Subject: Survey drone that needs no runway

Hello,

We map farmland and quarries, and our crews rarely find a strip to land on. We need an electric fixed-wing drone that takes off and lands vertically and flies its survey lines on the wing. We would take 80 a year.

It carries up to 1 kg. The usual payload is our 700 g mapping camera, looking straight down. Its body is 100 x 74 x 42 mm. The lens, 62 mm across and 46 mm long, stands on a 100 x 74 face. The 1/4-20 UNC tripod thread is in a 100 x 42 side, 20 mm from the lens face. It runs on 12 V.

Each flight should give 45 minutes of survey besides three minutes of hover. Sharp pictures limit survey speed to 25 m/s. Take-off mass must stay under 13 kg, span under 2.7 m and length under 1.8 m. It travels in a van, so no piece may be longer than 1.4 m once taken apart.

The airframe must stand a 3.8 g pull-up, and a landing at 1.5 m/s with the lift cut. We work from 0 to 40 °C in full sun and on wet grass, but not in rain.

Safety matters to us. Someone on the ground must be able to cut every drive without reaching through a propeller, whatever the autopilot is doing. In the air, no single broken or shorted contact in that stop circuit may stop the motors.

Our own workshop builds small airframes. It has no laminating room, and at this volume we won't buy hard moulding tools.

Regards,
Head of flight operations

# The design

**Hover and 45 minutes on one battery**

I budget 10 kg at take-off. Without laminated shells my estimate is nearer 11.5 kg, or 113 N, so I size for that.

A plain multicopter is the simplest way up. In hover this aircraft draws about 32 A at 44.4 V, or 1.42 kW, against the 1.3 kW that I budget with the 10 kg. Two 6-cell, 16 Ah packs in series hold 710 Wh, of which I use 80%, or 568 Wh. That is 24 minutes of hover, so a wing must do the surveying.

Tilting rotors would save a motor, but they put a moving joint in the path of the lift. I choose four fixed lift rotors and one pusher, which costs the drag of four stopped propellers.

Three minutes of hover take 71 Wh. The remaining 497 Wh allow 663 W for 45 minutes. With a lift-to-drag ratio of 7, drag is 16 N. At 22 m/s and 60% drive efficiency that takes about 590 W, plus some 25 W for electronics. That leaves 7%, on a guessed lift-to-drag ratio and efficiency, so the 45 minutes aren't shown yet.

**Wing area against shutter speed**

Dynamic pressure at 25 m/s is 383 Pa. With 0.42 m² of wing, pod included, the lift coefficient is 113 / (383 x 0.42) = 0.70. At 22 m/s it is 0.91. If the wing reaches 1.3, it stalls near 18 m/s. That margin is modest, but more wing would add mass in hover.

The span is 2,450 mm and the chord tapers from 215 to 140 mm. The section is 12% thick.

**Where the propellers go**

Two carbon booms stand 870 mm apart and carry rotors of 495 mm, 925 mm apart fore and aft. The discs clear the wing's leading edge by about 110 mm and the tail's by 18 mm. The pusher sits on the pod's rear, about 40 mm from the rear discs in plan.

Each lift rotor gives 53 N at full throttle, so four could give 212 N, or 1.9 times the weight. The wiring allows 13 A of the 20 A that each would then draw. Thrust goes with current to the power 2/3, so 40 N a rotor and 160 N in all remain, or 1.4 times the weight. The booms are sized for the full 53 N. Hover torque is 1.2 x 28.2 / 53 = 0.64 N m, against the motor's rated 0.7. The pusher gives an estimated 24 N for 0.9 N m, so 16 N takes about 0.6 N m. That is exactly its rating.

A boom is a 25 mm tube with a 1 mm wall. A rear rotor bends it with 53 N x 413 mm = 22 N m. Over a section modulus of 435 mm³ that is 50 MPa. With both rotors at full thrust the same moment also reaches the 11 mm wide slot between the bolts, where the leads enter. About 270 mm³ remain there, so it sees some 80 MPa.

An inverted V-tail closes the boom ends into a frame and needs two servos. A level tail with two fins would normally need three and would sit in the pusher's wake.

**Breaking a 2.45 m wing for the van**

A one-piece wing can't travel. Joints at the booms would leave a wide centre section, so the wings part at the pod and each panel is about 1,030 mm long. They slide on two carbon joiners, 18 and 10 mm across and 890 mm long, which reach into the ribs that hold the booms. A small swinging catch, clamped by a screw, keeps each wing on.

At 3.8 g the outer wing lifts 100 N at 10 kg and 115 N at 11.5 kg, 586 mm from the joint. With the inner wing's share the joint sees up to 73 N m. The main joiner alone, at 363 mm³, takes 200 MPa. Outboard of the boom, the 12 mm spar would see 430 MPa by itself; skins and core share that load.

Each boom hangs on two M5 bolts, 110 mm apart. With one rear rotor at full thrust and the front one stopped, the nearer joint carries 53 x 523 / 110 = 252 N. Turned aluminium sleeves take the bolts through the nylon rib, so the clamping is metal to metal.

**Shells without a laminating room**

The large skins are vacuum-formed ASA, which stands sunlight: 1.5 mm on the pod and 1 mm on wing and tail. Forming needs draft and an open shape, so every shell parts in its chord plane. ASA is flexible, so routed foam cores back the wing skins between the ribs. The hollows that lighten the cores are cut from below, because lift compresses the top skin. ASA also grows more with heat than carbon does, so the spar slides outboard of the boom rib.

Ribs, nose, hatches and control surfaces are sintered nylon. At 80 aircraft they need no tools, and they can combine hubs, pockets and thin walls. Frames and floors are 3 mm plywood, laser-cut with tabs and slots and varnished except where bonded. Clamps and saddles are milled aluminium, collars and spigots are turned, and plates are laser-cut.

**Control surfaces**

At 25 m/s, with a hinge-moment coefficient of 0.5, an aileron 365 mm long and 33 mm deep needs 0.08 N m. A ruddervator needs 0.10 N m. The bought servos are rated at 0.6 N m and drive through equal 20 mm arms. Each surface hangs on three pinned hinges under the top skin.

**Landing on springs**

The aircraft brings 0.5 x 11.5 x 1.5² = 13 J to the ground, and with the lift cut its weight adds some 6 J over the springs' stroke. Three bent strips of 7075-T6 absorb both. The main and nose legs are 5 mm thick and the tail leg is 3 mm. Their bends have an inside radius of six thicknesses, so that this hard alloy doesn't crack. Each leg rocks on hard rubber pads, which spare its screws from prying.

I estimate 6 g and 325 MPa in the main leg. On one foot it rises to about 430 MPa, against a yield of at least 470. The pusher's disc starts 82 mm above the ground.

**Camera and packs**

The camera sits in an aluminium cradle on four rubber dampers. They stand on a belly door that comes down after four screws, and the leads have slack for this. The packs lie between two stops with 0.5 mm of play at each end. That play moves the balance by only 0.14 mm, taking 3.2 kg of packs in 11.5 kg.

**Cutting the drives, and only on purpose**

A latching button sits under the nose, about 210 mm outside the nearest disc. One contact breaks the feed of the drives' power switch and the other earths its enable. A press is thus meant to stop all five controllers, whatever the autopilot does. In flight the autopilot is to hold the switch on through its own lead, so that one failed contact can't stop the motors.

Connectors at wing roots and booms mate as the parts go together. The tail's plugs are joined by hand. Leads run inside the pod, wings, booms and tail, and come out only at the motors and the lift controllers. The pitot hoses have slack to draw the nose off.

**Building and servicing it**

1. Floors, frames and keels slot together with the avionics and the pusher in place.
2. The hardpoints are bonded into the belly, then the frames go in, then the top skin.
3. Wings are closed round their ribs, tubes, loom and cores.
4. In the field, wings slide on, booms are bolted up, the tail plugs in and the propellers go on last.

Changing packs means undoing two hatch screws, two straps and two plugs.

**Check against the brief**

- Span under 2.7 m: met, 2.45 m.
- Length under 1.8 m: met, 1.63 m with a front blade pointing forward.
- No piece over 1.4 m: met. A boom is 1.23 m with its propellers off.
- Under 13 kg: estimated at 11.5 kg with the camera, or 11.8 kg with 1 kg aboard, to be weighed.
- Payload of 1 kg: the camera's fit is met, with a 63 mm hole for its 62 mm lens, and so is its 12 V, from a converter on the power board. In a landing the cradle sees 59 N, which is 1 kg at 6 g; that is to be drop-tested.
- Survey at up to 25 m/s: met at 22 m/s by calculation. The stall margin is to be flown.
- 45 minutes plus hover: to be tested. The energy margin is small and the pusher runs at its rated torque. If measured drag exceeds 16 N, it needs a stronger pusher motor, and beyond about 17 N larger packs too.
- 3.8 g: not shown. Joiner and spar must be ordered to a stated bending strength, which the model lacks; the outer wing is to be load-tested.
- Landing at 1.5 m/s: to be drop-tested. One-foot landings leave the main leg little reserve, under a tenth on an estimate; if it stays bent after the test, it must be made wider or thicker.
- Stop button: reach is met. That a press overrides the autopilot's hold, and a single fault doesn't, isn't shown: the switch's circuit must be drawn and worked through; the fault cases are to be tested.
- Heat, sun and wet grass: to be tested. The motors are open, which suits a machine that stays out of rain.
- 80 a year in your workshop: it needs no laminating or hard moulds, but the hours per aircraft and the forming tools' life are still to be worked out.

One trade-off remains in the wiring. At full throttle each boom would draw 2 x 20 = 40 A, equal to the rating of its fuse and connector contacts, and all five drives 2 x 40 + 23 = 103 A through an 80 A main fuse. Both are acceptable only for seconds, and a fuse that blows in hover drops the aircraft on whoever stands below. The autopilot must therefore limit each lift rotor's throttle, corrected for the packs' voltage, to 13 A, and so each boom to 26 A. It must limit all drives together to 52 A, or 54 A with the electronics, and take any excess from the pusher. Neither limit is in the model yet; its only one, 90 A for all drives, exceeds the main fuse's rating. The 26 A and 54 A are about two thirds of each rating, which leaves room for a hot airframe. Hover's 32 A leave the pusher 20 A, against some 13 A in cruise. The price is lift: 1.4 times the weight instead of 1.9. Before release, that reserve is to be flown in gusts, and the heat of fuses and contacts is to be measured in hover at 40 °C in full sun.

design.py (build123d, millimetres) builds the pieces and their assembly, and ends with product, the parts list, where each made piece names the folder of its shop programs. Its other words: bodies: what moves as one, the first standing still; joins: how the copies of a body hold; joints: a tree, each at 0 in the pose drawn; stops: copies that meet at the end of a range; loops: pins that close a linkage; cables: drawn only; order: each copy with the way it comes from, and how far; show: about six seconds of the product at work; bends: pressed aside as the other moves; yearly: how many are made in a year; spec: the ratings, loads, sizes and flows of such a product; drives: what moves each axis; tools: tool points with their payload; balances: it walks, flies, swims or balances. Part 1 of 5:

FILE: design.py
"""Twin-boom lift-plus-cruise survey drone.

The nose points to -y, so the aircraft's left side is +x. Airframe sizes are measured from the
wing's datum: the centreline, at mid-chord, in the chord plane.
"""

import functools
import math
from bisect import bisect
from itertools import accumulate, pairwise
from typing import NamedTuple

from build123d import *


# ---------------------------------------------------------------- general
WING_Z = 265  # the chord plane above the ground
PLY = 3  # frames and floors of varnished aircraft plywood
SLOT = PLY + 0.2
GLUE, RIB_GLUE = 0.12, 0.18  # bond lines under the skins of the pod, and of wing and tail
TOP_GLUE = 0.18  # more under a panel's top skin, which locates on the ribs' noses
SEAM = 0.18  # bond line between two skins
SHELL = 1.0
TAPE, TAPE_GLUE = 0.15, 0.04
ROUTER_R = 1.5  # inside corners of routed openings
M3_CLEAR, M4_CLEAR, M5_CLEAR = 3.4, 4.5, 5.5
DOWEL, DOWEL_HOLE = (3, 5), 3.05  # pins that locate bonded pieces

# ---------------------------------------------------------------- pod
POD_WALL = 1.5
POD_FRONT, POD_REAR, CAP_REAR = -366, 235, 252
POD_DRAFT = 2
# y, half width of the flank, crown, belly, fullness above, fullness below
POD = [(-380, 71, 47, 98, 0.78, 0.84), (-300, 73, 53, 108, 0.77, 0.84), (-200, 76, 56, 112, 0.75, 0.84),
       (-60, 78, 58, 112, 0.73, 0.84), (60, 73, 58, 112, 0.86, 0.85), (140, 70, 57, 97, 0.95, 0.87),
       (250, 69, 53, 66, 0.95, 0.92)]
# y, half width of the blend; inside it: height at the flank and at the edge, above, then below
BLEND = [(-380, 71, 16, 8, 30, 15), (-320, 76, 20, 9, 32, 14), (-280, 82, 25, 10, 33, 13),
         (-238, 96, 31, 11, 32, 11), (-196, 115, 35, 11, 30, 10), (-155, 141, 38, 10, 27, 8.5),
         (-134, 161, 39, 9.5, 25, 8), (-110, 192, 40, 9.5, 22, 7.5), (-97, 212, 40, 11, 21, 7.5),
         (-75, 232, 40, 14.5, 19, 7), (-40, 240, 39, 18, 16, 5), (0, 240, 35, 17, 14, 3.2),
         (40, 240, 29, 11.8, 12, 1.7), (75, 230, 23, 5.9, 10, 0.8), (95, 212, 19, 2.3, 9, 0.6),
         (105, 190, 18, 1, 8, 0.6), (117, 162, 17, 1, 8, 0.8), (134, 140, 16, 1, 8, 1),
         (168, 106, 14, 1.5, 8, 1.5), (202, 85, 13, 2.5, 10, 2.5), (235, 70, 13, 5, 13, 5), (250, 69, 13, 6, 13, 6)]
POD_SECTIONS = 44
CAP_ROUND = 9
FRONT_SEAM, REAR_SEAM, SEAM_LAP, SEAM_STRIP_T = (-362, -112), (148, 231), 8, 1.5  # lap strips in the seam; at the thin trailing edge adhesive fills it
# y, half width, crown, belly, height of the widest line
NOSE = [(-684, 3, -24, -28, -26), (-679, 14, -16, -37, -26), (-671, 24, -10, -43, -26), (-659, 32, -3, -49, -25),
        (-642, 40, 4, -56, -24), (-621, 47, 11, -63, -23), (-590, 55, 19, -71, -20), (-549, 61, 27, -79, -16),
        (-487, 66, 36, -88, -10), (-425, 70, 43, -95, -4), (-366, 72, 48, -100, 0)]
NOSE_REAR, CONE_Y, CONE_LIP = POD_FRONT - 0.2, -572, 10
NOSE_WALL = 1.2
INLET_Y, INLET_W, PITOT_Y = -642, 44, -626
HOOK_X, HOOK_ZS, HOOK_W, HOOK_H, HOOK_LIP, HOOK_DROP, HOOK_PLAY = 47, (20, -52), 8, 5, 3, 3.5, 0.2  # the nose hangs on four hooks

# hatches: front and rear edge, corner radius
HATCH_W, HATCH_GAP, LEDGE, RIM_FLANGE, RIM_T = 110, 0.5, 6, 5, 2
MAIN_HATCH, REAR_HATCH = (-335, -69, 4), (65, 219, 9)
HATCH_SCREW, RIM_SCREW = (29, -327), (26, -345)
TONGUE_W, TONGUE_L, TONGUE_T, TONGUE_GRIP = 18, 22, 2, 7
NOSE_LATCH_Y, REAR_LATCH_Y, PAD_Y, PAD_D = -354, 44, -372, 8
NOSE_LATCH_Z, REAR_LATCH_Z, LATCH_H, POST_D = 51.6, 58.6, 8, 9
LATCH_FLOOR, LATCH_SHOULDER, FRICTION_RING = 3.4, 5, (4, 2)  # the ring is squeezed by a fifth
WHIP_Y, WHIP_L, WHIP_LEAN, SMA_HOLE = -55, 150, 13, 6.5
STRIP_AERIAL, STRIP_FEED_Y = (-231, -71), -100
HATCH_TAPE_X, HATCH_TAPE_W, HATCH_TAPE_Y, LATCH_TAPE_Y, NOSE_TAPE_W = 87, 25, 141, 66, 12

# frames and floors
NOSE_FRAME_Y, MID_FRAME_Y, REAR_FRAME_Y, FIREWALL_Y = POD_FRONT + PLY / 2, -121, 54, POD_REAR - PLY / 2
FRAME_TOP, FRAME_GAP, FRAME_REACH = 28, 126, 100
KEEL_X, KEEL_TOP, KEEL_LOW, KEEL_TAB = 55, 22, -38, 30
TRAY_Z, POWER_FLOOR_Z, SHELF_Z = -81, -49, -20
FLOOR_W, SHELF_W, SHELF_FRONT, TAB_X, TAB_W, GUSSET_H = 98, 70, -545, 22, 20, 40
NOSE_LOOM_X, NOSE_LOOM_Z, NOSE_LOOM_SLOT = 61, 5, (4.6, 12)  # the nose's leads run outboard of the keels, clear of the packs
RISER_X, RISER_Y = 15.5, 221  # the pusher controller's leads pass the floor here

# equipment
PACK, PACK_Y, STRAP_PITCH, STRAP_W, STRAP_T = (47, 180, 78), -258, 100, 20, 1.2
PACK_LOOP, PACK_OUTLET = (20, 70, 16), (26, 10, 8)  # a webbing handle on each pack, and the boss that its leads leave
PACK_STOP, PACK_PLAY, PEG_D, PEG_AT = (80, 14, 18), 0.5, 4, (34, 7)  # a stop at each end fixes the packs, and so the centre of gravity
XT90, XT90_X, XT90_Z = (21, 10, 20), 26, 16
ARMING_Y, ARMING_D, ARMING_WALL, ARMING_L = -600, 12, 4, 22  # under the nose's tip, where a hand comes from ahead, outside every disc
STOP_PLUG, STOP_PLUG_Y, STOP_LEAD_X, STOP_LEAD_D = (10, 8, 14), -434, 24, 3  # the button's lead parts under the nose shelf
CLEAT, CLEAT_Y, CLEAT_Z = (7, 6), -581, -36
FUSE, FUSE_Z, FUSE_SCREW_X = (56, 16, 14), -17, 23
CAMERA, CAMERA_Y, LENS_D, LENS_L, BELLY_PORT = (74, 100, 42), -33, 62, 46, 76
CRADLE_T, CRADLE_R, CRADLE_L, CRADLE_SIDE, CRADLE_Z, DAMPER_H, DAMPER_AT = 1.5, 1.5, 134, 40, -59.5, 12, (26, 62)
DOOR, DOOR_LUG, DOOR_SEAT, DOOR_GRIP, DOOR_SCREW_IN = (92, -116, 49), (68, 16, 10), -106, 4, 10  # the door's width, front and rear
BOARD, BOARD_CORNER, BOARD_Y, BOARD_HOLES, LOW_SPACER, HIGH_SPACER = (92, 150, 1.6), 3, 126, (82, 94), 6, 38
BOARD_AFT = 11  # the board's middle behind that of its holes
BOARD_PADS = {"battery+": (-9, 6), "battery-": (9, 6), "right+": (-24, -57), "right-": (-33, -57),
              "left+": (24, -57), "left-": (33, -57), "pusher+": (-4.5, -57), "pusher-": (4.5, -57),
              "stop": (41.5, -33.75), "hold": (33.5, -33.5),
              "right servos": (-30, 79), "autopilot": (-13, 79), "radio": (4, 79), "camera": (14, 79), "left servos": (30, 79)}
MAIN_WIRE_HOLE, BRANCH_WIRE_HOLE, BRANCH_FUSE_Y, FUSE_PEG = 4.4, 3.75, -42, 2.4
DECK_W, DECK_L, AUTOPILOT, RADIO, RADIO_X = 96, 108, (44, 86, 30), (24, 56, 15), 35
GNSS_Y, GNSS_D, AIRSPEED_Y = -510, 56, -440
PUSHER_ESC, COOLER, COOLER_Y, COOLER_SCREWS = (67, 31, 12), (80, 60, 1.5), 185, (60, 47)  # its plate lies outside the belly, in the airstream
PUSHER_SOCKETS = ((0, -5), (-22, 6))  # supply and motor, on the controller's back

# ---------------------------------------------------------------- legs
class Leg(NamedTuple):
    """A spring strip for landings at 1.5 m/s. It lies along its own x, and rocks on a rubber pad at each of its two M5 screws."""
    y: float
    heading: float
    top: float
    thick: float
    width: float
    bolt: float  # half the screws' pitch
    knee: float
    slope: float
    screw: float  # length


MAIN_LEG = Leg(y=76, heading=0, top=-123, thick=5, width=39, bolt=40, knee=68, slope=40, screw=30)
NOSE_LEG = Leg(y=-258, heading=-90, top=-116, thick=5, width=28, bolt=33, knee=62, slope=40, screw=20)
TAIL_LEG = Leg(y=83, heading=90, top=-116, thick=3, width=28, bolt=17, knee=45, slope=50, screw=20)  # it props the tail with the packs out, and guards the pusher
LEGS = (MAIN_LEG, NOSE_LEG, TAIL_LEG)
LEG_BEND = 6  # inside radius over thickness, for 7075-T6
TOE, TOE_W, LEG_CORNER, LEG_HEEL, FOOT_H, FOOT_D, FOOT_IN = 38, 16, 6, 9, 6, 16, 11
SWELL, SWELL_L, SWELL_R = 6, 14, 20  # a leg is wider round a loaded screw hole
LEG_SEAT, LEG_PAD_T, TEE_FLANGE, TEE_BARREL = (26, 13), 3, (18, 9, 1.2), (6.5, 8)
HARDPOINT_T, CHEEK_T = 1.5, 1.8
NOSE_PAD_W, BEAM_W, BEAM_FLANGE_T, BEAM_SHORT = 36, 12, 1.2, 4  # the nose hardpoint's beam ends short of the nose frame
STRAP_NOTCH, LIMBER_D, LIMBER_Z = (STRAP_W + 4, 2.5), 6, -108  # the straps and the bilge water pass through it

# ---------------------------------------------------------------- wing and tail
SKIN = 1.0
ROOT_X, ROOT_GAP, TIP_X, TIP_TAPE_W, PLUG_L = 194.3, 0.3, 1121, 26, 16
WING_ROOT, WING_TIP = (194, -110, 105), (1120, -70, 70)  # x, leading edge, trailing edge
WING_THICK, WING_CAMBER = 0.12, 0.04
# x, z, cant, leading edge, trailing edge
WINGLET = [(1146, 1.5, 14, -49, 76), (1162, 8, 29, -20, 90), (1180, 20, 38, 16, 115), (1198, 35, 41, 53, 143),
           (1213, 48, 41, 86, 162), (1221, 55, 41, 107, 164), (1224, 58, 41, 124, 156)]
# ribs and foam cores
RIB_END, CORE_END, CORE_GLUE = 0.92, 0.9, 0.2  # the chord fractions where they end
ROOT_RIB_T, POD_RIB_T, BOOM_RIB_T, RIB_WEB, RIB_FLANGE, HUB_WALL = 26, 14, 32, 2.5, 1.6, 2
# hollows under the cores, on the skin that lift pulls taut: x from and to, y from and to, roof
INNER_HOLLOWS = [(230, 409, -76, -51, 9), (230, 409, 45, 64, 4)]
OUTER_HOLLOWS = [(461, 612, -69, -26, 8.5), (620, 770, -63, -26, 7.5), (778, 930, -57, -26, 7), (938, 1095, -52, -26, 6),
                 (461, 700, 25, 47, 5), (845, 1095, -4, 22, 6)]
CORE_CORNER, SERVO_LANE, SERVO_ROOF = 3.2, 15.2, 7
# carbon tubes: y, z, outside, bore
JOINER, MAIN_SLEEVE = (-36, 6, 18, 14), (-36, 6, 20, 18.1)
REAR_JOINER, REAR_SLEEVE = (34, 4.7, 10, 8), (34, 4.7, 12, 10.1)
SPAR = (-15, 4.7, 12, 10)
JOINER_L, SLEEVE_L, SPAR_L, TUBE_FIT, GROOVE_FIT = 890, 251, 910, 0.15, 0.4
# connectors at the roots and the booms, D-sub 7W2: flange, mating shell, body
DSUB_FLANGE, DSUB_SHELL, DSUB_BODY = (39.2, 12.5, 1), (25.2, 8.4, 6), (27.6, 10.6, 4.5)
DSUB_HOLES, DSUB_CONTACTS, DSUB_GAP, DSUB_CUPS, LOOM_Y, LOOM_Z = 33.3, 13.7, 6.4, 12, 6, 6
LOOM_WAY, LOOM_END, LOOM_ROOF = (-3.5, 15.5), (-0.5, 19.5), 9.5  # the loom's channel at the root and at the boom
CATCH_L, CATCH_W, CATCH_T, CATCH_PITCH, CATCH_Z, CATCH_POST, CATCH_LEAD, CATCH_SCREW_L = 30, 10, 3, 20, 22.5, 8, 1.2, 8
CATCH_SINK, PIVOT_HOLE = LATCH_FLOOR - CATCH_T, 4.25  # the pivot's shoulder sits a little down in its post
AILERON_X, AILERON_SPAN, AILERON_HINGE, AILERON_KNUCKLES = 818, (-101, 264), 0.80, (-80, 29, 215)

TAIL_SLOPE, TAIL_THICK = 35, 0.13
TAIL_APEX, TAIL_BOOM, TAIL_STUB = (0, 848, 929), (531, 734, 873), (625, 780, 861)  # along the panel, leading, trailing edge
APEX_END, SOCKET_START, APEX_DROP = 38, 513, 5
TAIL_RIBS, TAIL_SPAR_AT, TAIL_SPAR_D, TAIL_SPAR_SPAN = [150, 400], 0.097, 6, (30, 514)
RUDDER_X, RUDDER_SPAN, RUDDER_HINGE, RUDDER_KNUCKLES = 270, (-185, 185), 0.66, (-160, 0, 160)
TAIL_VENT = (0, -15, 56, 3)  # from the horn's hinge point: x, y, length, width
TAIL_POD = [(12.5, 0), (12.5, 36), (11.5, 70), (8.5, 108), (5, 131), (2, 141)]  # radius, length

# control runs, measured from the hinge line at the horn
HINGE_DROP, HINGE_LEAF, KNUCKLE_D, HINGE_PIN = 1.6, (16, 13, 0.8), 2.4, 1  # pinned flat hinges, their axis under the top skin
SKIN_GAP, HINGE_GAP, END_GAP, BEVEL, GAP_TAPE_W = 1, 0.3, 0.8, 32, 12
SHAFT_Y, SHAFT_Z, ARM_L, CLEVIS_L, CLEVIS_W = -45, -3.9, 20, 15, 6
SERVO, SERVO_X, SERVO_Y, LUG_X, LUG_YS, LUG_T = (29, 30, 10), 18.5, -36, 36.5, (-45, -27), 1.5
COVER, COVER_AT, COVER_SCREWS, SERVO_LAP = (60, 39, 1), (18, -36.5), [(-8, -36.5), (44, -51), (44, -22)], 5
HORN_Y, HORN_SEAT, HORN_TOP, HORN_BASE, RUDDER_SCREW_X = 11.5, -7.7, -1.3, 8, 28

# ---------------------------------------------------------------- booms and drives
BOOM_X, BOOM_Z, BOOM_D, BOOM_WALL = 435, -37, 25, 1
BOOM_FRONT, BOOM_L = -486, 1210
BOOM_REAR = BOOM_FRONT + BOOM_L
BOLT_Y, BOLT_TIP, CUP_D, SLEEVE_D = 55, -16.5, 15, 9
FRONT_BOLT, REAR_BOLT = (30, 19), (20, 11)  # bolt length, top of its cup
SADDLE_T, SADDLE_TOP, SADDLE_D, SADDLE_BOSS, SADDLE_THREAD, SADDLE_SCREW_Z, GLUE_PORT = 10, 28, 30, 20, 9.5, 16.5, 2
SEAT, SEAT_CHEEK, SEAT_LEAD = (26, 16), 7, 1  # sockets of the boom rib: they guide the saddles before the connector meets
FAIRING_W, FAIRING_SPAN, FAIRING_END, FAIRING_SPLIT = 34, (-105, 103), 3, -47.5
XT60, PHASE_PLUG, PLUG_NOSE = (16, 8.2, 12), (13, 5.4, 8), 6  # width, height, length of a half
# the boom's connector stands between its saddles, and mates as the boom is bolted up
BOOM_PLUG_Y, BOOM_SOCKET_Z, SOCKET_PAD, HOLDER, INLET_SLOT = sum(LOOM_END) / 2, -7.5, (17, 43), (14.5, 41), (25, 11)
FRONT_ROTOR_Y, REAR_ROTOR_Y = -457, 468
CLAMP_W, CLAMP_T, CLAMP_TOP, CLAMP_BORE, CLAMP_YS = 34, 10, 19, 25.05, (44, -23)
EAR_W, EAR_LOW, SLIT, PINCH_Z = 16, -27, 3, -21.5
PLATE_T, PLATE_D, PHASE_X, PHASE_PITCH = 3, 58, -22, 4
LIFT_ESC, ESC_PLATE_T, ESC_Y, ESC_Z, ESC_FEED_Y, ESC_FEED_D = (13, 48, 26), 1.5, 15, -41, 65, 9
COLLAR_D, COLLAR_L, COLLAR_OVER, COLLAR_SCREW_Y = 31, 22, 8, -6  # the last two from the boom's end
SPIGOT_IN, SPIGOT_SHANK, SPIGOT_SHANK_D, SPIGOT_DOWEL_Y, TAIL_PLUG_D = 26, 30, 18, 18, 14

LIFT_D, PUSHER_D, MOTOR_H, MOTOR_BASE, SHAFT_D = 64, 67, 28, 6, 6
LIFT_BOLTS, PUSHER_BOLTS = 32, 30  # bolt circles
SLOTS, POLES, STATOR_D, STATOR_Z, STATOR_H, BEARING_ZS, PEG_R = 24, 28, 55, 9, 12, (1, 17.5), 6.5
HUB_D, HUB_H, WASHER_D, WASHER_H = 20, 9, 22, 3
# radius, leading edge, trailing edge, pitch angle, thickness ratio, rise
LIFT_BLADE = [(6, 7, -7, 0, 0.5, 0), (22, 8, -8, 10, 0.36, 0), (36, 9, -11, 20, 0.24, 0.5), (54, 12, -25, 24, 0.13, 2.5),
              (76, 14, -33, 21.5, 0.10, 3), (115, 15, -26, 15, 0.09, 3), (165, 13, -18, 10.5, 0.09, 3),
              (210, 10, -11, 8, 0.09, 3), (236, 8, -7, 7.5, 0.10, 3), (244, 6, -5, 7, 0.11, 3), (247.5, 2.5, -2, 7, 0.16, 3)]
PUSHER_BLADE = [(10, 8, -8, 0, 0.7, 0), (24, 9, -9, 22, 0.45, 0), (40, 13, -14, 36, 0.22, 1), (59, 15, -17, 30, 0.15, 4), (83, 14, -16, 22.5, 0.12, 9),
                (118, 11.5, -12.5, 16, 0.11, 17), (153, 8, -8, 12.5, 0.11, 25), (176, 5, -4.5, 11, 0.12, 30), (183, 2.5, -2, 10.5, 0.16, 32)]
LIFT_CAMBER, PUSHER_CAMBER = 0.05, 0.03
LIFT_RPM, PUSHER_RPM, LIFT_THRUST = 5900, 9000, 53  # at full throttle a lift rotor takes 1.2 N m, the pusher 0.9 at most
ROTOR_ANGLES = (120, 45, 46, 151)  # front left, front right, rear left, rear right
PUSHER_HUB, PUSHER_HUB_H, PUSHER_BLADE_Z = (41, 38), 18, 9.5
HUB_CAP_D, HUB_CAP_H, HUB_CAP_BORE = 36, 7, 30
CROSS_R, CROSS_TIP, CROSS_T, CROSS_W, CROSS_SINK, VENT_R, VENT_D = 38, 45, 4, 14, 9, 22, 15
MOUNT_SPACER, MOUNT_WASHER, PILLAR_D = (8, 4.3, CAP_REAR - POD_REAR + PLY), (12, 4.3, 1), 12  # the bolts clamp on metal


# ================================================================ curves and lofts
def between(rows, at):
    """The row at `at`, on curves that pass through the given rows and never overshoot them."""
    keys = [r[0] for r in rows]
    k = min(max(bisect(keys, at) - 1, 0), len(rows) - 2)
    h = keys[k + 1] - keys[k]
    t = (at - keys[k]) / h

    def slope(i, c):
        near = [j for j in (i - 1, i) if 0 <= j < len(rows) - 1]
        p, q = ((rows[j + 1][c] - rows[j][c]) / (keys[j + 1] - keys[j]) for j in (near[0], near[-1]))
        a, b = (keys[j + 1] - keys[j] for j in (near[0], near[-1]))
        return 3 * (a + b) / ((a + 2 * b) / p + (2 * a + b) / q) if p * q > 0 else 0

    return [(1 + 2 * t) * (1 - t) ** 2 * rows[k][c] + t * (1 - t) ** 2 * h * slope(k, c)
            + t * t * (3 - 2 * t) * rows[k + 1][c] + t * t * (t - 1) * h * slope(k + 1, c) for c in range(1, len(rows[0]))]


def stations(rows, count):
    """Places at even steps along the outline that the first two columns of the rows give."""
    fine = [rows[0][0] + (rows[-1][0] - rows[0][0]) * k / 400 for k in range(401)]
    run = [0, *accumulate(math.dist(a, b) for a, b in pairwise((y, between(rows, y)[0]) for y in fine))]
    return [between(list(zip(run, fine)), run[-1] * k / (count - 1))[0] for k in range(count)]


def solve(rising, low, high):
    """Where a rising function passes zero."""
    for _ in range(30):
        middle = (low + high) / 2
        low, high = (low, middle) if rising(middle) > 0 else (middle, high)
    return middle


def faired(points):
    """A fair curve that follows a row of control points."""
    n = len(points)
    return Edge.make_bspline(points, [0] * 3 + list(range(n - 2)) + [n - 3] * 3, 3)


def through(points):
    return Edge.make_spline(points, parameters=list(range(len(points))))


def closed(first, second):
    """Two curves that run the same way, joined at their ends."""
    ends = [Edge.make_line(first @ k, second @ k) for k in (1, 0) if (first @ k - second @ k).length > 1e-6]
    return Wire([first, *ends[:1], second, *ends[1:]])


def footed(curve, foot):
    """A curve, closed by a drafted skirt that reaches `foot` along z."""
    a, b = curve @ 0, curve @ 1
    out = (b - a).normalized() * abs(foot) * 0.1
    return Wire([curve, *Wire.make_polygon([b, b + out + Vector(0, 0, foot), a - out + Vector(0, 0, foot), a], close=False).edges()])


def slab(x, y, z):
    """A box between pairs of limits."""
    return Solid.make_box(x[1] - x[0], y[1] - y[0], z[1] - z[0], Plane((x[0], y[0], z[0])))


def rod(start, end, d):
    start, end = Vector(start), Vector(end)
    return Solid.make_cylinder(d / 2, (end - start).length, Plane(start, z_dir=end - start))


def opposite(left):
    """The right-hand twin of a left-hand piece."""
    with BuildPart() as twin:
        add(left)
        mirror(about=Plane.YZ, mode=Mode.REPLACE)
    return twin.part


ON_BASE = (Align.CENTER, Align.CENTER, Align.MIN)
UNDER = (Align.CENTER, Align.CENTER, Align.MAX)
FAR = (-1500, 1500)


# ---------------------------------------------------------------- the pod's surface
def quarter(flank, crown, edge, shoulder, lip, full):
    """Control points (x, z) of a quarter section: from the blend's edge, over the shoulder, to the crown."""
    wing = edge - flank
    points = [(edge, 0), (edge, 0.5 * lip), (flank + 0.8 * wing, lip), (flank + 0.4 * wing, (2 * lip + shoulder) / 3),
              (flank + 0.05 * wing, shoulder), (0.98 * flank, (shoulder + crown) / 2),
              (full * flank, crown * (1 + full) / 2), (0.45 * flank, crown), (0, crown)]
    points = [(x - z * math.tan(math.radians(POD_DRAFT)) * min(1, x / flank), z) for x, z in points]
    for _ in range(2):
        cut = [(a[0] + (b[0] - a[0]) * f, a[1] + (b[1] - a[1]) * f) for a, b in pairwise(points) for f in (0.25, 0.75)]
        points = [points[0], *cut[1:-1], points[-1]]
    return points


def with_other_side(points):
    return points + [Vector(-p.X, p.Y, p.Z) for p in points[-2::-1]]


def pod_net(y, side):
    """Control points of the skin's inside at y; side is 1 above the chord plane and -1 below it."""
    flank, crown, belly, full_top, full_low = between(POD, y)
    edge, *heights = between(BLEND, y)
    height, full, (shoulder, lip) = (crown, full_top, heights[:2]) if side > 0 else (belly, full_low, heights[2:])
    inside = quarter(flank - POD_WALL, height - POD_WALL - SEAM / 2, max(edge, flank) - POD_WALL, shoulder, lip, full)
    return [Vector(x, y, side * (z + SEAM / 2)) for x, z in inside]


@functools.cache
def pod_curve(y, side, off, flat=False, skip=0):
    """The pod's section at y, `off` outside the skin's inside; skip leaves out the blend."""
    here, fore, aft = (with_other_side(pod_net(y + step, side)) for step in (0, -0.5, 0.5))
    points = []
    for k, p in enumerate(here):
        along = Vector(0, 0, side if k == 0 else -side) if k in (0, len(here) - 1) else \
            (here[k + 1] - p).normalized() + (p - here[k - 1]).normalized()
        q = p + (aft[k] - fore[k]).cross(along).normalized() * side * off
        points.append(Vector(q.X, y, q.Z) if flat else q)
    return faired(points[skip:len(points) - skip])


@functools.cache
def pod_stations(front=-1000, rear=1000):
    ys = stations(BLEND, POD_SECTIONS)
    return ys[max(bisect(ys, front) - 3, 0):bisect(ys, rear) + 3]


@functools.cache
def pod_layer(side, inner, outer, front=-1000, rear=1000, skip=0):
    """A layer that follows the pod's skin between two offsets."""
    ys = pod_stations(front, rear)
    return Solid.make_loft([closed(*(pod_curve(y, side, off, y in (ys[0], ys[-1]), skip) for off in (inner, outer))) for y in ys])


def pod_plug(side, off, foot, front=-1000, rear=1000, skip=0):
    """One half of the pod as a solid, with a skirt past its parting."""
    ys = pod_stations(front, rear)
    return Solid.make_loft([footed(pod_curve(y, side, off, y in (ys[0], ys[-1]), skip), -side * foot) for y in ys])


def pod_point(x, y, side=1, off=POD_WALL):
    curve = pod_curve(y, side, off)
    return curve @ solve(lambda t: x - (curve @ t).X, 0, 1)


def on_crown(x, y, off=POD_WALL):
    """A place on the pod's back, with z along its normal."""
    across = pod_point(x + 1, y, 1, off) - pod_point(x - 1, y, 1, off)
    along = pod_point(x, y + 1, 1, off) - pod_point(x, y - 1, 1, off)
    return Plane(pod_point(x, y, 1, off), x_dir=across, z_dir=across.cross(along)).location


def frame_face(y):
    """The face of a frame at y that fits inside the skins over its whole thickness; its y is the pod's z."""
    curves = []
    for side in (1, -1):
        fore, aft = (pod_net(y + step, side) for step in (-PLY / 2, PLY / 2))
        points = [Vector(min(a.X, b.X), side * min(abs(a.Z), abs(b.Z))) for a, b in zip(fore, aft)]
        points = with_other_side([Vector(points[0].X, 0), *points[1:]])
        ways = [points[min(k + 1, len(points) - 1)] - points[max(k - 1, 0)] for k in range(len(points))]
        inset = [p + Vector(-w.Y, w.X * (p.Y != 0)).normalized() * side * GLUE for p, w in zip(points, ways)]
        curves.append(faired(inset))
    return Face(closed(*curves))


def nose_wire(y, wall, at=None):
    """The nose's section at y, `wall` inside its skin."""
    half, crown, belly, mid = between(NOSE, y)
    wall *= math.hypot(1, between(NOSE, y + 0.5)[0] - between(NOSE, y - 0.5)[0])
    rounder = 0.05 * min(1, (POD_FRONT - y) / 280)
    curves = []
    for side, height, full in ((1, crown - mid, POD[0][4]), (-1, mid - belly, POD[0][5])):
        points = quarter(half - wall, height - wall, half - wall, (0.33 - 2 * rounder) * height, 0.15 * height, full - rounder)
        curves.append(faired(with_other_side([Vector(x, y if at is None else at, mid + side * z) for x, z in points])))
    return closed(*curves)


def nose_body(front, rear, wall=0.0):
    count = max(3, round((rear - front) / 9))
    rows = [(y, between(NOSE, y)[0]) for y in (front + (rear - front) * k / 60 for k in range(61))]
    return Solid.make_loft([nose_wire(y, wall) for y in stations(rows, count)])


# ---------------------------------------------------------------- aerofoils
FOIL_STEPS, NOSE_DRAFT = 18, 0.04  # the draft lets a skin leave its tool


class Foil(NamedTuple):
    """A NACA four-digit thickness, measured inside the skin, on a camber line that keeps the chord plane inside it."""
    thick: float
    camber: float = 0

    def point(self, chord, s, side, off):
        """The point at chord fraction s, `off` outside; y runs aft from the leading edge."""
        def inside(f):
            half = 5 * self.thick * chord * (0.2969 * math.sqrt(f) - 0.126 * f - 0.3516 * f ** 2 + 0.2843 * f ** 3 - 0.1036 * f ** 4)
            return Vector(0, f * chord, half * (1 + side * 2 * self.camber / self.thick * (1 - (1 - f) ** 4)) + 0.25 * f)

        way = (inside(s + 1e-7) - inside(s)).normalized()
        p = inside(s) + Vector(0, -way.Z, way.Y) * off + way * off * (s == 1)
        return Vector(0, p.Y, side * p.Z if s else 0)

    def points(self, chord, side, off, end=1.0, sink=0.0):
        fractions = [end * (k / FOIL_STEPS) ** 2 for k in range(FOIL_STEPS + 1)]
        return [self.point(chord, s, side, off - sink * (side > 0) * math.tanh(12 * s) ** 4) for s in fractions]

    def wire(self, lead, trail, off, end=1.0, sink=0.0):
        """The section in the YZ plane whose skin reaches from lead to trail."""
        shift = Vector(0, lead + SKIN, 0)
        return closed(*(through([p + shift for p in self.points(trail - lead - 2 * SKIN, side, off, end, sink)]) for side in (1, -1)))


class Panel(NamedTuple):
    """A straight-tapered panel along x between two rows (x, leading edge, trailing edge)."""
    first: tuple
    last: tuple
    foil: Foil

    def edges(self, x):
        f = (x - self.first[0]) / (self.last[0] - self.first[0])
        return [a + (b - a) * f for a, b in zip(self.first[1:], self.last[1:])]

    def point(self, x, s, side, off):
        lead, trail = self.edges(x)
        return self.foil.point(trail - lead - 2 * SKIN, s, side, off) + Vector(x, lead + SKIN, 0)

    def fraction(self, x, y):
        return solve(lambda s: self.point(x, s, 1, 0).Y - y, 0, 1)

    def height(self, x, y, side, off):
        return self.point(x, solve(lambda s: self.point(x, s, side, off).Y - y, 0, 1), side, off).Z

    def curve(self, x, side, off):
        lead, trail = self.edges(x)
        points = self.foil.points(trail - lead - 2 * SKIN, side, off)
        points[0] += Vector(0, -NOSE_DRAFT, side * SEAM / 2)
        return through([p + Vector(x, lead + SKIN, 0) for p in points])

    def wire(self, x, off, end=1.0):
        return Pos(x, 0, 0) * self.foil.wire(*self.edges(x), off, end)

    def body(self, x0, x1, off, end=1.0):
        return Solid.make_loft([self.wire(x, off, end) for x in (x0, x1)], ruled=True)

    def core(self, x0, x1, end=1.0):
        """What fits between the skins, with its bond lines."""
        return Solid.make_loft([Pos(x, 0, 0) * self.foil.wire(*self.edges(x), -RIB_GLUE, end, TOP_GLUE) for x in (x0, x1)], ruled=True)

    def skin(self, x0, x1, side):
        """One skin, down to its parting in the chord plane."""
        def section(x):
            inner, outer = (self.curve(x, side, off) for off in (0, SKIN))
            feet = [Vector(x, (c @ 1).Y, side * SEAM / 2) for c in (outer, inner)]
            rim = Wire.make_polygon([outer @ 1, *feet, inner @ 1], close=False).edges()
            return Wire([outer, *rim, inner, Edge.make_line(inner @ 0, outer @ 0)])

        return Solid.make_loft([section(x0), section(x1)], ruled=True)

    def plug(self, x0, x1, side, foot):
        """The outside of one skin as a solid, with a skirt past its parting."""
        return Solid.make_loft([footed(self.curve(x, side, SKIN), -side * foot) for x in (x0, x1)], ruled=True)


class Control(NamedTuple):
    """A control surface, hinged under the top skin of its panel, and the servo that works it."""
    panel: Panel
    horn_x: float
    span: tuple
    hinge: float
    knuckles: tuple
    way: int  # the servo lies outboard (1) or inboard (-1) of its arm
    cover_z: float
    screw_xs: tuple
    spar_glue: float  # bond line between the hinge spar and the bottom skin

    @property
    def frame(self):
        """On the hinge line at the horn: x along the hinge, y aft."""
        here, on = (self.panel.point(self.horn_x + step, self.hinge, 1, SKIN) for step in (0, 100))
        return Plane(here, x_dir=on - here, z_dir=(on - here).cross(Vector(0, 1, 0))).location * Pos(0, 0, -HINGE_DROP)

    @property
    def slope(self):
        """How steeply the top skin falls toward the hinge."""
        ahead, here = (self.spot(0, y) for y in (-HINGE_LEAF[1], 0))
        return math.degrees(math.atan2(self.panel.height(ahead.X, ahead.Y, 1, SKIN) - here.Z - HINGE_DROP, HINGE_LEAF[1]))

    def leaves(self, moving):
        """The hinges' places: a fixed leaf lies along the top skin, and a moving one dips a little more."""
        return [Pos(x, 0, 0) * Rot(-self.slope - 3 * moving, 0, 0) for x in self.knuckles]

    def local(self, solid):
        return self.frame.inverse() * solid

    def spot(self, x, y, z=0):
        """A point of the hinge's frame, in the panel's."""
        return (self.frame * Pos(x, y, z)).position

    def reach(self, extra=20):
        return self.horn_x + self.span[0] - extra, self.horn_x + self.span[1] + extra


WING = Panel(WING_ROOT, WING_TIP, Foil(WING_THICK, WING_CAMBER))
TAIL = Panel(TAIL_APEX, TAIL_BOOM, Foil(TAIL_THICK))
STUB = Panel(TAIL_BOOM, TAIL_STUB, TAIL.foil)
AILERON = Control(WING, AILERON_X, AILERON_SPAN, AILERON_HINGE, AILERON_KNUCKLES, -1, -11.6, (0,), 0.02)
RUDDER = Control(TAIL, RUDDER_X, RUDDER_SPAN, RUDDER_HINGE, RUDDER_KNUCKLES, 1, -13, (-RUDDER_SCREW_X, RUDDER_SCREW_X), RIB_GLUE)
WING_SKIN_SPAN, TAIL_SKIN_SPAN = (ROOT_X + ROOT_GAP, TIP_X - SEAM), (APEX_END + SEAM, SOCKET_START - SEAM)
TAIL_BOOM_X = BOOM_X / math.cos(math.radians(TAIL_SLOPE))
APEX_Z = BOOM_Z + BOOM_X * math.tan(math.radians(TAIL_SLOPE))
TAIL_SPAR_ENDS = [Vector(x, TAIL.point(x, TAIL_SPAR_AT, 1, 0).Y, 0) for x in TAIL_SPAR_SPAN]
SOCKET_Y = BOOM_REAR + COLLAR_OVER


# ================================================================ pod
CROWN = 13  # control points of the blend that a layer on the pod's back leaves out
POD_SPAN = ((ROOT_GAP - ROOT_X, ROOT_X - ROOT_GAP), (POD_FRONT, POD_REAR), FAR)
HATCH_SCREWS = [on_crown(s * HATCH_SCREW[0], HATCH_SCREW[1]) for s in (1, -1)]
RIM_SCREWS = [on_crown(s * RIM_SCREW[0], RIM_SCREW[1]) for s in (1, -1)]
INSERT_DROP = POD_WALL + 0.4
KEEL_MID, GUSSET_TOP = (KEEL_TOP + KEEL_LOW) / 2, SHELF_Z - PLY / 2
DRAINS, DRAIN_D = [(-12, MID_FRAME_Y - 12), *[(x, REAR_FRAME_Y + 9) for x in (-21, 21)]], 4
COOLER_TILT = math.degrees(math.atan(pod_point(0, COOLER_Y + 0.5, -1).Z - pod_point(0, COOLER_Y - 0.5, -1).Z))
COOLER_AT = Pos(0, COOLER_Y, pod_point(0, COOLER_Y, -1).Z - 0.3) * Rot(COOLER_TILT, 0, 0)  # the seat under the belly; z points inward
ARMING_TILT = math.degrees(math.atan(between(NOSE, ARMING_Y + 0.5)[2] - between(NOSE, ARMING_Y - 0.5)[2]))
ARMING_AT = Pos(0, ARMING_Y, between(NOSE, ARMING_Y)[2] - 0.4) * Rot(ARMING_TILT, 0, 0)  # z points inward
CROSS_BOLTS = [(CROSS_R, 0), (0, CROSS_R), (-CROSS_R, 0), (0, -CROSS_R)]


def hatch_outline(hatch, grow=0.0):
    front, rear, corner = hatch
    with BuildSketch() as outline:
        with Locations((0, (front + rear) / 2)):
            RectangleRounded(HATCH_W + 2 * grow, rear - front + 2 * grow, max(corner + grow, 2))
    return outline.sketch


def pod_top_openings():
    with BuildSketch() as openings:
        add(hatch_outline(MAIN_HATCH, HATCH_GAP))
        add(hatch_outline(REAR_HATCH, HATCH_GAP))
        with Locations((0, REAR_HATCH[1])):
            RectangleRounded(TONGUE_W + 1, 8, ROUTER_R + 0.1)
        with Locations((0, NOSE_LATCH_Y), (0, REAR_LATCH_Y)):
            Circle(POST_D / 2 + 0.25)
        with GridLocations(2 * ROOT_X - CATCH_PITCH, 0, 2, 1):
            Circle(CATCH_POST / 2 + 0.25)
        with Locations((0, WHIP_Y)):
            Circle(SMA_HOLE / 2)
        with Locations(*[(p.position.X, p.position.Y) for p in RIM_SCREWS]):
            Circle(2)
    return openings.sketch


def door_outline(grow=0.0):
    width, front, rear = DOOR
    with BuildSketch() as outline:
        with Locations((0, (front + rear) / 2)):
            RectangleRounded(width + 2 * grow, rear - front + 2 * grow, 6 + grow)
    return outline.sketch


def leg_place(leg):
    return Pos(0, leg.y, 0) * Rot(0, 0, leg.heading)


def leg_spots(leg):
    """The places of a leg's screws, with x across the leg."""
    return [leg_place(leg) * Pos(x, 0, 0) * Rot(0, 0, 90) for x in (-leg.bolt, leg.bolt)]


def leg_seats(leg, grow=0.0):
    with BuildSketch() as seats:
        with Locations(*leg_spots(leg)):
            SlotOverall(LEG_SEAT[0] + 2 * grow, LEG_SEAT[1] + 2 * grow)
    return seats.sketch


def cooler_outline(grow=0.0):
    with BuildSketch() as outline:
        with Locations((0, COOLER_Y)):
            RectangleRounded(COOLER[0] + 2 * grow, COOLER[1] * math.cos(math.radians(COOLER_TILT)) + 2 * grow, 5 + grow)
    return outline.sketch


def pod_belly_openings():
    """The underside is."""
    with BuildSketch() as openings:
        add(door_outline(HATCH_GAP))
        for leg in LEGS:
            add(leg_seats(leg, 0.25))
        add(cooler_outline(0.25))
        with Locations(*DRAINS):
            Circle(DRAIN_D / 2)
    return openings.sketch


def pod_skin(side, openings):
    with BuildPart() as skin:
        add(pod_layer(side, 0, POD_WALL))
        add(slab(*POD_SPAN), mode=Mode.INTERSECT)
        extrude(openings, amount=130, both=True, mode=Mode.SUBTRACT)
    return skin.part


def make_pod_top_skin():
    return pod_skin(1, pod_top_openings())


def make_pod_belly_skin():
    return pod_skin(-1, pod_belly_openings())


def seam_strip(span):
    """Bonded across the inside of the left seam: it lines the two skins up, and laps each of them.."""
    def section(y):
        sweep = math.hypot(1, between(BLEND, y + 0.5)[0] - between(BLEND, y - 0.5)[0])
        low, high = ([curve @ (k / 5 * SEAM_LAP * sweep / curve.length) for k in range(1, 6)]
                     for curve in (pod_curve(y, side, -RIB_GLUE * sweep, True) for side in (-1, 1)))
        edge = Vector(pod_net(y, 1)[0].X - 2 * RIB_GLUE * sweep, y, 0)
        back = Vector(-SEAM_STRIP_T, 0, 0)
        return Wire.make_polygon([low[-1] + back, *low[::-1], edge, *high, high[-1] + back])

    with BuildPart() as strip:
        add(Solid.make_loft([section(y) for y in pod_stations(*span)]))
        add(slab(FAR, span, FAR), mode=Mode.INTERSECT)
    return strip.part


def make_left_front_seam_strip():
    return seam_strip(FRONT_SEAM)


def make_left_rear_seam_strip():
    return seam_strip(REAR_SEAM)


def make_right_front_seam_strip():
    return opposite(make_left_front_seam_strip())


def make_right_rear_seam_strip():
    return opposite(make_left_rear_seam_strip())


def make_cooler_frame():
    """Bonded into the rear belly: a flat seat for the plate that cools the pusher's controller.."""
    span = (COOLER_Y - COOLER[1] / 2 - 5, COOLER_Y + COOLER[1] / 2 + 5)
    with BuildPart() as seat:
        with Locations(COOLER_AT):
            Box(2 * COOLER[0], 2 * COOLER[1], 4.8, align=ON_BASE)
        extrude(cooler_outline(), amount=-130, mode=Mode.INTERSECT)
    with BuildPart() as frame:
        add(pod_layer(-1, -GLUE - SHELL, -GLUE, *span, CROWN))
        extrude(cooler_outline(5), amount=-130, mode=Mode.INTERSECT)
        add(seat.part)
        with Locations(COOLER_AT):
            Box(PUSHER_ESC[0] + 2, PUSHER_ESC[1] + 4, 30, mode=Mode.SUBTRACT)
            with GridLocations(*COOLER_SCREWS, 2, 2):
                Cylinder(3.5, 8.5, align=ON_BASE)
                Cylinder(1.15, 30, mode=Mode.SUBTRACT)
    return frame.part


def make_cooler_plate():
    with BuildSketch() as plate:
        RectangleRounded(*COOLER[:2], 5)
        with GridLocations(*COOLER_SCREWS, 2, 2):
            Circle(1.6, mode=Mode.SUBTRACT)
    return flat(plate.sketch, COOLER[2])


def hatch_rim(hatch, latch_y, latch_z, ledge_front, tab_w, screws=()):
    """Bonded under the skin all along its flange: a ledge for the hatch, a post for the latch, and a gap for the tongue."""
    front, rear, _ = hatch
    with BuildSketch() as plan:
        add(hatch_outline(hatch, RIM_FLANGE))
        with Locations((0, (latch_y - 8 + front) / 2)):
            RectangleRounded(tab_w, front - latch_y + 8, 3)
        add(hatch_outline((front + ledge_front - LEDGE, rear, hatch[2]), -LEDGE), mode=Mode.SUBTRACT)
        with Locations((0, rear)):
            Rectangle(TONGUE_W + 2, 4 * LEDGE, mode=Mode.SUBTRACT)
    with BuildPart() as rim:
        add(pod_layer(1, -GLUE - RIM_T, -GLUE, front - 30, rear + 10, CROWN))
        extrude(plan.sketch, amount=100, mode=Mode.INTERSECT)
        with Locations((0, latch_y, latch_z)):
            Cylinder(POST_D / 2, 9, align=UNDER)
            Hole(2, 7)
        for screw in screws:
            with Locations(screw * Pos(0, 0, -POD_WALL - 1)):
                Cylinder(4.5, 7, align=UNDER)
            with Locations(screw):
                Hole(2, 12)
    return rim.part


def make_main_hatch_rim():
    return hatch_rim(MAIN_HATCH, NOSE_LATCH_Y, NOSE_LATCH_Z, 14, 68, HATCH_SCREWS + RIM_SCREWS)


def make_rear_hatch_rim():
    return hatch_rim(REAR_HATCH, REAR_LATCH_Y, REAR_LATCH_Z, LEDGE, 24)


def hatch_lid(hatch, bays):
    front, rear, _ = hatch
    with BuildSketch() as ribs:
        with Locations((0, (front + rear) / 2)):
            with GridLocations(60, 0, 2, 1):
                Rectangle(SHELL, rear - front - 42)
            with GridLocations(0, (rear - front - 50) / bays, 1, bays + 1):
                Rectangle(HATCH_W - 4 * LEDGE, SHELL)
    with BuildPart() as webs:
        add(pod_layer(1, -3.5, POD_WALL / 2, front, rear, CROWN))
        extrude(ribs.sketch, amount=100, mode=Mode.INTERSECT)
    with BuildPart() as lid:
        add(pod_layer(1, 0, POD_WALL, front, rear, CROWN))
        extrude(hatch_outline(hatch), amount=100, mode=Mode.INTERSECT)
        add(webs.part)
    return lid.part


def make_main_hatch():
    with BuildPart() as hatch:
        add(hatch_lid(MAIN_HATCH, 3))
        with Locations(*HATCH_SCREWS):
            Hole(M3_CLEAR / 2, 3)
        with Locations((0, STRIP_FEED_Y - 4, 60)):
            Hole(1.5, 10)
    return hatch.part


def make_rear_hatch():
    return hatch_lid(REAR_HATCH, 2)


def make_hatch_tongue():
    with BuildPart() as tongue:
        with BuildSketch():
            RectangleRounded(TONGUE_W, TONGUE_L, 2)
        extrude(amount=-TONGUE_T)
        chamfer(tongue.edges().group_by(Axis.Z)[-1], 0.5)
    return tongue.part


def turn_latch(plan):
    """A button that turns on a shoulder screw, braked by an O-ring under its head."""
    with BuildPart() as latch:
        extrude(plan, amount=LATCH_H)
        fillet(latch.edges().group_by(Axis.Z)[-1], 1.5)
        with Locations((0, 0, LATCH_H)):
            CounterBoreHole(2.15, 4.5, LATCH_H - LATCH_FLOOR)
    return latch.part


def make_nose_latch():
    """It lies over the nose, so that this can't be lifted off its hooks."""
    with BuildSketch() as plan:
        with Locations((0, -1.5)):
            RectangleRounded(16, 24, 6)
        with Locations((0, -15)):
            RectangleRounded(12, 18, 3)
        fillet(plan.vertices().filter_by(lambda v: abs(abs(v.X) - 6) < 1e-6 and -14 < v.Y < -10), 1)
    return turn_latch(plan.sketch)


def make_hatch_latch():
    with BuildSketch() as plan:
        with Locations((0, 6)):
            RectangleRounded(21, 40, 8)
    return turn_latch(plan.sketch)

HOOK_LIFT = HOOK_DROP + 2 * HOOK_PLAY


def nose_hook(z):
    """Side view of a hook that passes through the nose frame and drops behind it."""
    throat = POD_FRONT + PLY + HOOK_PLAY
    with BuildSketch(Plane.YZ) as hook:
        Polygon((NOSE_REAR - 1, z), (throat, z), (throat, z - HOOK_DROP + 1), (throat + 1, z - HOOK_DROP), (throat + HOOK_LIP, z - HOOK_DROP),
                (throat + HOOK_LIP, z + HOOK_H - 1), (throat + HOOK_LIP - 1, z + HOOK_H), (NOSE_REAR - 1, z + HOOK_H), align=None)
    return hook.sketch


def make_nose():
    with BuildPart() as lugs:
        with BuildSketch(Plane.XZ.offset(-NOSE_REAR)):
            with Locations(*[(side * (HOOK_X + 14), z + HOOK_H / 2) for side in (1, -1) for z in HOOK_ZS]):
                Rectangle(HOOK_W + 30, HOOK_H + 4)
        extrude(amount=10)
        add(nose_body(NOSE_REAR - 12, NOSE_REAR + 2, NOSE_WALL / 2), mode=Mode.INTERSECT)
    with BuildPart() as nose:
        add(nose_body(CONE_Y, NOSE_REAR))
        add(nose_body(CONE_Y - 1, NOSE_REAR - 3, NOSE_WALL), mode=Mode.SUBTRACT)
        add(Solid.extrude(Face(nose_wire(NOSE_REAR, 8, NOSE_REAR + 1)), (0, -6, 0)), mode=Mode.SUBTRACT)
        add(lugs.part)
        for x in (-HOOK_X, HOOK_X):
            for z in HOOK_ZS:
                extrude(Pos(x, 0, 0) * nose_hook(z), amount=HOOK_W / 2, both=True)
        with Locations((0, PAD_Y, NOSE_LATCH_Z - 0.3)):
            Cylinder(PAD_D / 2, 5.5, align=UNDER)
        chamfer(nose.edges().group_by(Axis.Z)[-1], 0.8)  # the latch's lead-in
    return nose.part


PITOT_Z = between(NOSE, PITOT_Y)[1] + 2


def make_nose_cone():
    tip, joint = NOSE[0][0], CONE_Y - 0.1
    with BuildPart() as cleat:  # the stop button's lead snaps in here, so that no pull reaches its tags
        with BuildSketch(Plane.XZ.offset(-CLEAT_Y)):
            with Locations((STOP_LEAD_X, CLEAT_Z + STOP_LEAD_D)):
                Rectangle(CLEAT[0], 50, align=(Align.CENTER, Align.MAX))
                Rectangle(0.8 * STOP_LEAD_D, 2 * STOP_LEAD_D, mode=Mode.SUBTRACT)
            with Locations((STOP_LEAD_X, CLEAT_Z)):
                Circle(STOP_LEAD_D / 2, mode=Mode.SUBTRACT)
        extrude(amount=CLEAT[1] / 2, both=True)
        add(nose_body(CLEAT_Y - 9, CLEAT_Y + 9, NOSE_WALL / 2), mode=Mode.INTERSECT)
    with BuildPart() as cone:
        add(nose_body(tip, joint))
        add(nose_body(tip + 4, joint - 4, NOSE_WALL), mode=Mode.SUBTRACT)
        add(Solid.extrude(Face(nose_wire(CONE_Y, NOSE_WALL + 0.15, joint - 1)), (0, CONE_LIP + 1, 0)))
        add(Solid.extrude(Face(nose_wire(CONE_Y, 2 * NOSE_WALL + 1.2, joint - 6)), (0, CONE_LIP + 8, 0)), mode=Mode.SUBTRACT)
        add(cleat.part)
        with Locations((0, INLET_Y, between(NOSE, INLET_Y)[1])):
            Box(INLET_W, 2, 18, mode=Mode.SUBTRACT)  # cooling inlet
        with Locations((0, PITOT_Y, PITOT_Z)):
            Cylinder(4, 9, align=UNDER)
            Hole(2.05, 12)
        with Locations(ARMING_AT):  # a flat seat for the stop button
            Cylinder(ARMING_D / 2 + 5, ARMING_WALL, align=ON_BASE)
            Cylinder(ARMING_D / 2 + 0.15, 3 * ARMING_WALL, mode=Mode.SUBTRACT)
    return cone.part


def cap_wire(y, inset):
    flank, crown, belly, full_top, full_low = between(POD, y)
    curves = []
    for side, height, full in ((1, crown, full_top), (-1, belly, full_low)):
        points = quarter(flank - inset, height - inset, flank - inset, BLEND[-1][2], BLEND[-1][3], full)
        curves.append(faired(with_other_side([Vector(x, y, side * z) for x, z in points])))
    return closed(*curves)


def cap_body(front, wall):
    r = CAP_ROUND - wall
    rounded = [(CAP_REAR - CAP_ROUND + r * math.sin(math.radians(a)), wall + r * (1 - math.cos(math.radians(a)))) for a in (0, 25, 50, 75, 90)]
    return Solid.make_loft([cap_wire(y, inset) for y, inset in [(front, wall), ((front + rounded[0][0]) / 2, wall), *rounded]])


def make_tail_cap():
    with BuildPart() as cap:
        add(cap_body(POD_REAR + SEAM, 0))
        add(cap_body(POD_REAR - 1, SHELL), mode=Mode.SUBTRACT)
        with BuildSketch(Plane.XZ.offset(-POD_REAR)):  # pillars that carry the thrust to the firewall
            with Locations(*CROSS_BOLTS):
                Circle(PILLAR_D / 2)
        extrude(amount=POD_REAR - CAP_REAR + SHELL / 2)
        with BuildSketch(Plane.XZ.offset(-POD_REAR)):
            with Locations(*CROSS_BOLTS):
                Circle(MOUNT_SPACER[0] / 2 + 0.1)
            with PolarLocations(VENT_R, 4, 45):
                Circle(VENT_D / 2)
        extrude(amount=-20, mode=Mode.SUBTRACT)
    return cap.part


# ---------------------------------------------------------------- frames, keels and floors
def flat(sketch, thick=PLY):
    """A piece of sheet about its own mid-plane."""
    with BuildPart() as piece:
        extrude(sketch, amount=thick / 2, both=True)
    return piece.part


def frame_sketch(y, floors, keel_h, windows, open_top=False):
    """A frame with slots for the keels and for the floors' tabs; windows are (low z, high z, width)."""
    with BuildSketch() as frame:
        add(frame_face(y))
        if open_top:
            Rectangle(2 * FRAME_REACH, 300, mode=Mode.INTERSECT)
            with Locations((0, FRAME_TOP)):
                RectangleRounded(FRAME_GAP, 60, 3, align=(Align.CENTER, Align.MIN), mode=Mode.SUBTRACT)
        with Locations((-KEEL_X, KEEL_MID), (KEEL_X, KEEL_MID)):
            Rectangle(SLOT, keel_h + 0.2, mode=Mode.SUBTRACT)
        with Locations(*[(x, z) for z in floors for x in (-TAB_X, TAB_X)]):
            Rectangle(TAB_W + 0.2, SLOT, mode=Mode.SUBTRACT)
        for low, high, width in windows:
            with Locations((0, (low + high) / 2)):
                RectangleRounded(width, high - low, 6, mode=Mode.SUBTRACT)
    return frame.sketch


def nose_loom_slots():
    with BuildSketch() as slots:
        with Locations((-NOSE_LOOM_X, NOSE_LOOM_Z), (NOSE_LOOM_X, NOSE_LOOM_Z)):
            RectangleRounded(*NOSE_LOOM_SLOT, 1.5)
    return slots.sketch


def make_nose_frame():
    with BuildSketch() as frame:
        add(frame_sketch(NOSE_FRAME_Y, (TRAY_Z, SHELF_Z), KEEL_TAB, [(-11, 32, 72)]))
        add(nose_loom_slots(), mode=Mode.SUBTRACT)
        with Locations((-22, -50), (22, -50)):
            RectangleRounded(28, 42, 6, mode=Mode.SUBTRACT)
        with Locations((0, GUSSET_TOP - GUSSET_H / 2)):
            Rectangle(SLOT, TAB_W + 0.2, mode=Mode.SUBTRACT)
        with Locations(*[(x, z) for x in (-HOOK_X, HOOK_X) for z in HOOK_ZS]):
            Rectangle(HOOK_W + 2 * HOOK_PLAY, HOOK_H + HOOK_LIFT + HOOK_PLAY, align=(Align.CENTER, Align.MIN), mode=Mode.SUBTRACT)
    return flat(frame.sketch)


def make_mid_frame():
    with BuildSketch() as frame:
        add(frame_sketch(MID_FRAME_Y, (TRAY_Z,), KEEL_TOP - KEEL_LOW, [(-72, -31, 88)], True))
        with Locations((-XT90_X, XT90_Z), (XT90_X, XT90_Z)):
            Rectangle(XT90[0] + 0.2, XT90[1] + 0.2, mode=Mode.SUBTRACT)
        add(nose_loom_slots(), mode=Mode.SUBTRACT)
        with Locations((-FUSE_SCREW_X, FUSE_Z), (FUSE_SCREW_X, FUSE_Z)):
            Circle(M3_CLEAR / 2, mode=Mode.SUBTRACT)
    return flat(frame.sketch)


def make_rear_frame():
    return flat(frame_sketch(REAR_FRAME_Y, (POWER_FLOOR_Z,), KEEL_TOP - KEEL_LOW, [(-40, 22, 98)], True))


def make_firewall():
    with BuildSketch() as frame:
        add(frame_sketch(FIREWALL_Y, (POWER_FLOOR_Z,), KEEL_TAB, []))
        with Locations(*CROSS_BOLTS):
            Circle(MOUNT_SPACER[0] / 2 + 0.1, mode=Mode.SUBTRACT)
        with PolarLocations(VENT_R, 4, 45):
            Circle(VENT_D / 2, mode=Mode.SUBTRACT)
    return flat(frame.sketch)


def make_keel():
    with BuildSketch() as keel:
        with Locations(((POD_FRONT + POD_REAR) / 2, KEEL_MID)):
            Rectangle(POD_REAR - POD_FRONT - 2 * PLY, KEEL_TOP - KEEL_LOW)
            Rectangle(POD_REAR - POD_FRONT, KEEL_TAB)
        for y, z, d, _ in (MAIN_SLEEVE, REAR_SLEEVE):
            with Locations((y, z)):
                Circle((d + TUBE_FIT) / 2, mode=Mode.SUBTRACT)
        with Locations((LOOM_Y, -2)):
            RectangleRounded(28, 38, 6, mode=Mode.SUBTRACT)  # the wing's loom passes here
        with Locations(*[(y, KEEL_MID) for y in (-320, -248, -176, 102, 184)]):
            RectangleRounded(60, 36, 12, mode=Mode.SUBTRACT)
        with Locations((-86, KEEL_MID)):
            Circle(18, mode=Mode.SUBTRACT)
    return flat(keel.sketch)


def floor_sketch(front, rear, width):
    """A floor between two frames, with two tabs at each end."""
    with BuildSketch() as floor:
        with Locations((0, (front + rear) / 2)):
            Rectangle(width, rear - front - PLY)
            chamfer(floor.vertices(), 6)
            with GridLocations(2 * TAB_X, 0, 2, 1):
                Rectangle(TAB_W, rear - front + PLY)
    return floor.sketch


STRAP_YS = (PACK_Y - STRAP_PITCH / 2, PACK_Y + STRAP_PITCH / 2)
DAMPERS = [(sx * DAMPER_AT[0], CAMERA_Y + sy * DAMPER_AT[1]) for sx in (1, -1) for sy in (1, -1)]
PACK_STOPS = [Pos(0, PACK_Y, 0) * Rot(0, 0, turn) * Pos(0, PACK[1] / 2 + PACK_PLAY, 0) for turn in (180, 0)]
PEGS = [(side * PEG_AT[0], PEG_AT[1]) for side in (1, -1)]
BOARD_POSTS = [(sx * BOARD_HOLES[0] / 2, BOARD_Y + sy * BOARD_HOLES[1] / 2) for sx in (1, -1) for sy in (1, -1)]


def make_battery_tray():
    with BuildSketch() as tray:
        add(floor_sketch(NOSE_FRAME_Y, MID_FRAME_Y, 2 * PACK[0]))
        with Locations(*[(0, y) for y in STRAP_YS]):
            RectangleRounded(2 * PACK[0] + 12, STRAP_W + 16, 4)
            with GridLocations(2 * PACK[0] + STRAP_T, 0, 2, 1):
                RectangleRounded(PLY, STRAP_W + 1, 1, mode=Mode.SUBTRACT)  # the straps pass through
        with Locations((0, -338), (0, -178), (0, -141)):
            SlotOverall(60, 18, mode=Mode.SUBTRACT)
        with Locations(*PACK_STOPS):
            with Locations(*PEGS):
                Circle(PEG_D / 2 + 0.1, mode=Mode.SUBTRACT)
    return flat(tray.sketch)


def make_battery_stop():
    """Its face, at y = 0, meets the packs' ends and leans back at the top to lead them in. Two pegs take their thrust into the tray."""
    (width, depth, height), wall, lead = PACK_STOP, 1.6, 4
    with BuildPart() as stop:
        with BuildSketch(Plane.YZ):
            Polygon((0, 0), (depth, 0), (depth, SHELL), (wall, SHELL), (wall, height - lead), (wall + lead / 2, height), (lead / 2, height), (0, height - lead), align=None)
        extrude(amount=width / 2, both=True)
        with BuildSketch(*[Plane.YZ.offset(x) for x in (-PEG_AT[0], -PEG_AT[0] / 3, PEG_AT[0] / 3, PEG_AT[0])]):
            Polygon((wall, SHELL), (depth, SHELL), (wall, height - lead), align=None)
        extrude(amount=wall / 2, both=True)
        with Locations(*PEGS):
            Cylinder(PEG_D / 2, PLY, align=UNDER)
        chamfer(stop.edges().group_by(Axis.Z)[0], 0.5)
    return stop.part


def make_power_floor():
    with BuildSketch() as floor:
        add(floor_sketch(REAR_FRAME_Y, FIREWALL_Y, FLOOR_W))
        with Locations((0, BOARD_Y + 22)):
            RectangleRounded(60, 110, 12, mode=Mode.SUBTRACT)
        with Locations((0, BOARD_Y + BOARD_PADS["pusher+"][1] + 2), (-RISER_X, RISER_Y), (RISER_X, RISER_Y)):
            RectangleRounded(16, 10, 3, mode=Mode.SUBTRACT)  # the pusher controller's leads pass here
        with Locations(*BOARD_POSTS):
            Circle(M3_CLEAR / 2, mode=Mode.SUBTRACT)
    return flat(floor.sketch)


def make_avionics_deck():
    with BuildSketch() as deck:
        RectangleRounded(DECK_W, DECK_L, 5)
        with GridLocations(*BOARD_HOLES, 2, 2):
            Circle(M3_CLEAR / 2, mode=Mode.SUBTRACT)
        with GridLocations(0, AUTOPILOT[1] / 2, 1, 2):
            RectangleRounded(AUTOPILOT[0] - 14, AUTOPILOT[1] / 2 - 12, 6, mode=Mode.SUBTRACT)
    return flat(deck.sketch)


def make_nose_shelf():
    rear = NOSE_FRAME_Y - PLY / 2
    with BuildSketch() as shelf:
        with Locations((0, (SHELF_FRONT + rear) / 2)):
            Rectangle(SHELF_W, rear - SHELF_FRONT)
        fillet(shelf.vertices().group_by(Axis.Y)[0], 25)
        with Locations((-TAB_X, NOSE_FRAME_Y), (TAB_X, NOSE_FRAME_Y)):
            Rectangle(TAB_W, PLY)
        with Locations((-16, -396), (16, -396), (-16, -430), (-16, -464), (-14, GNSS_Y), (14, GNSS_Y)):
            Circle(11, mode=Mode.SUBTRACT)
    return flat(shelf.sketch)
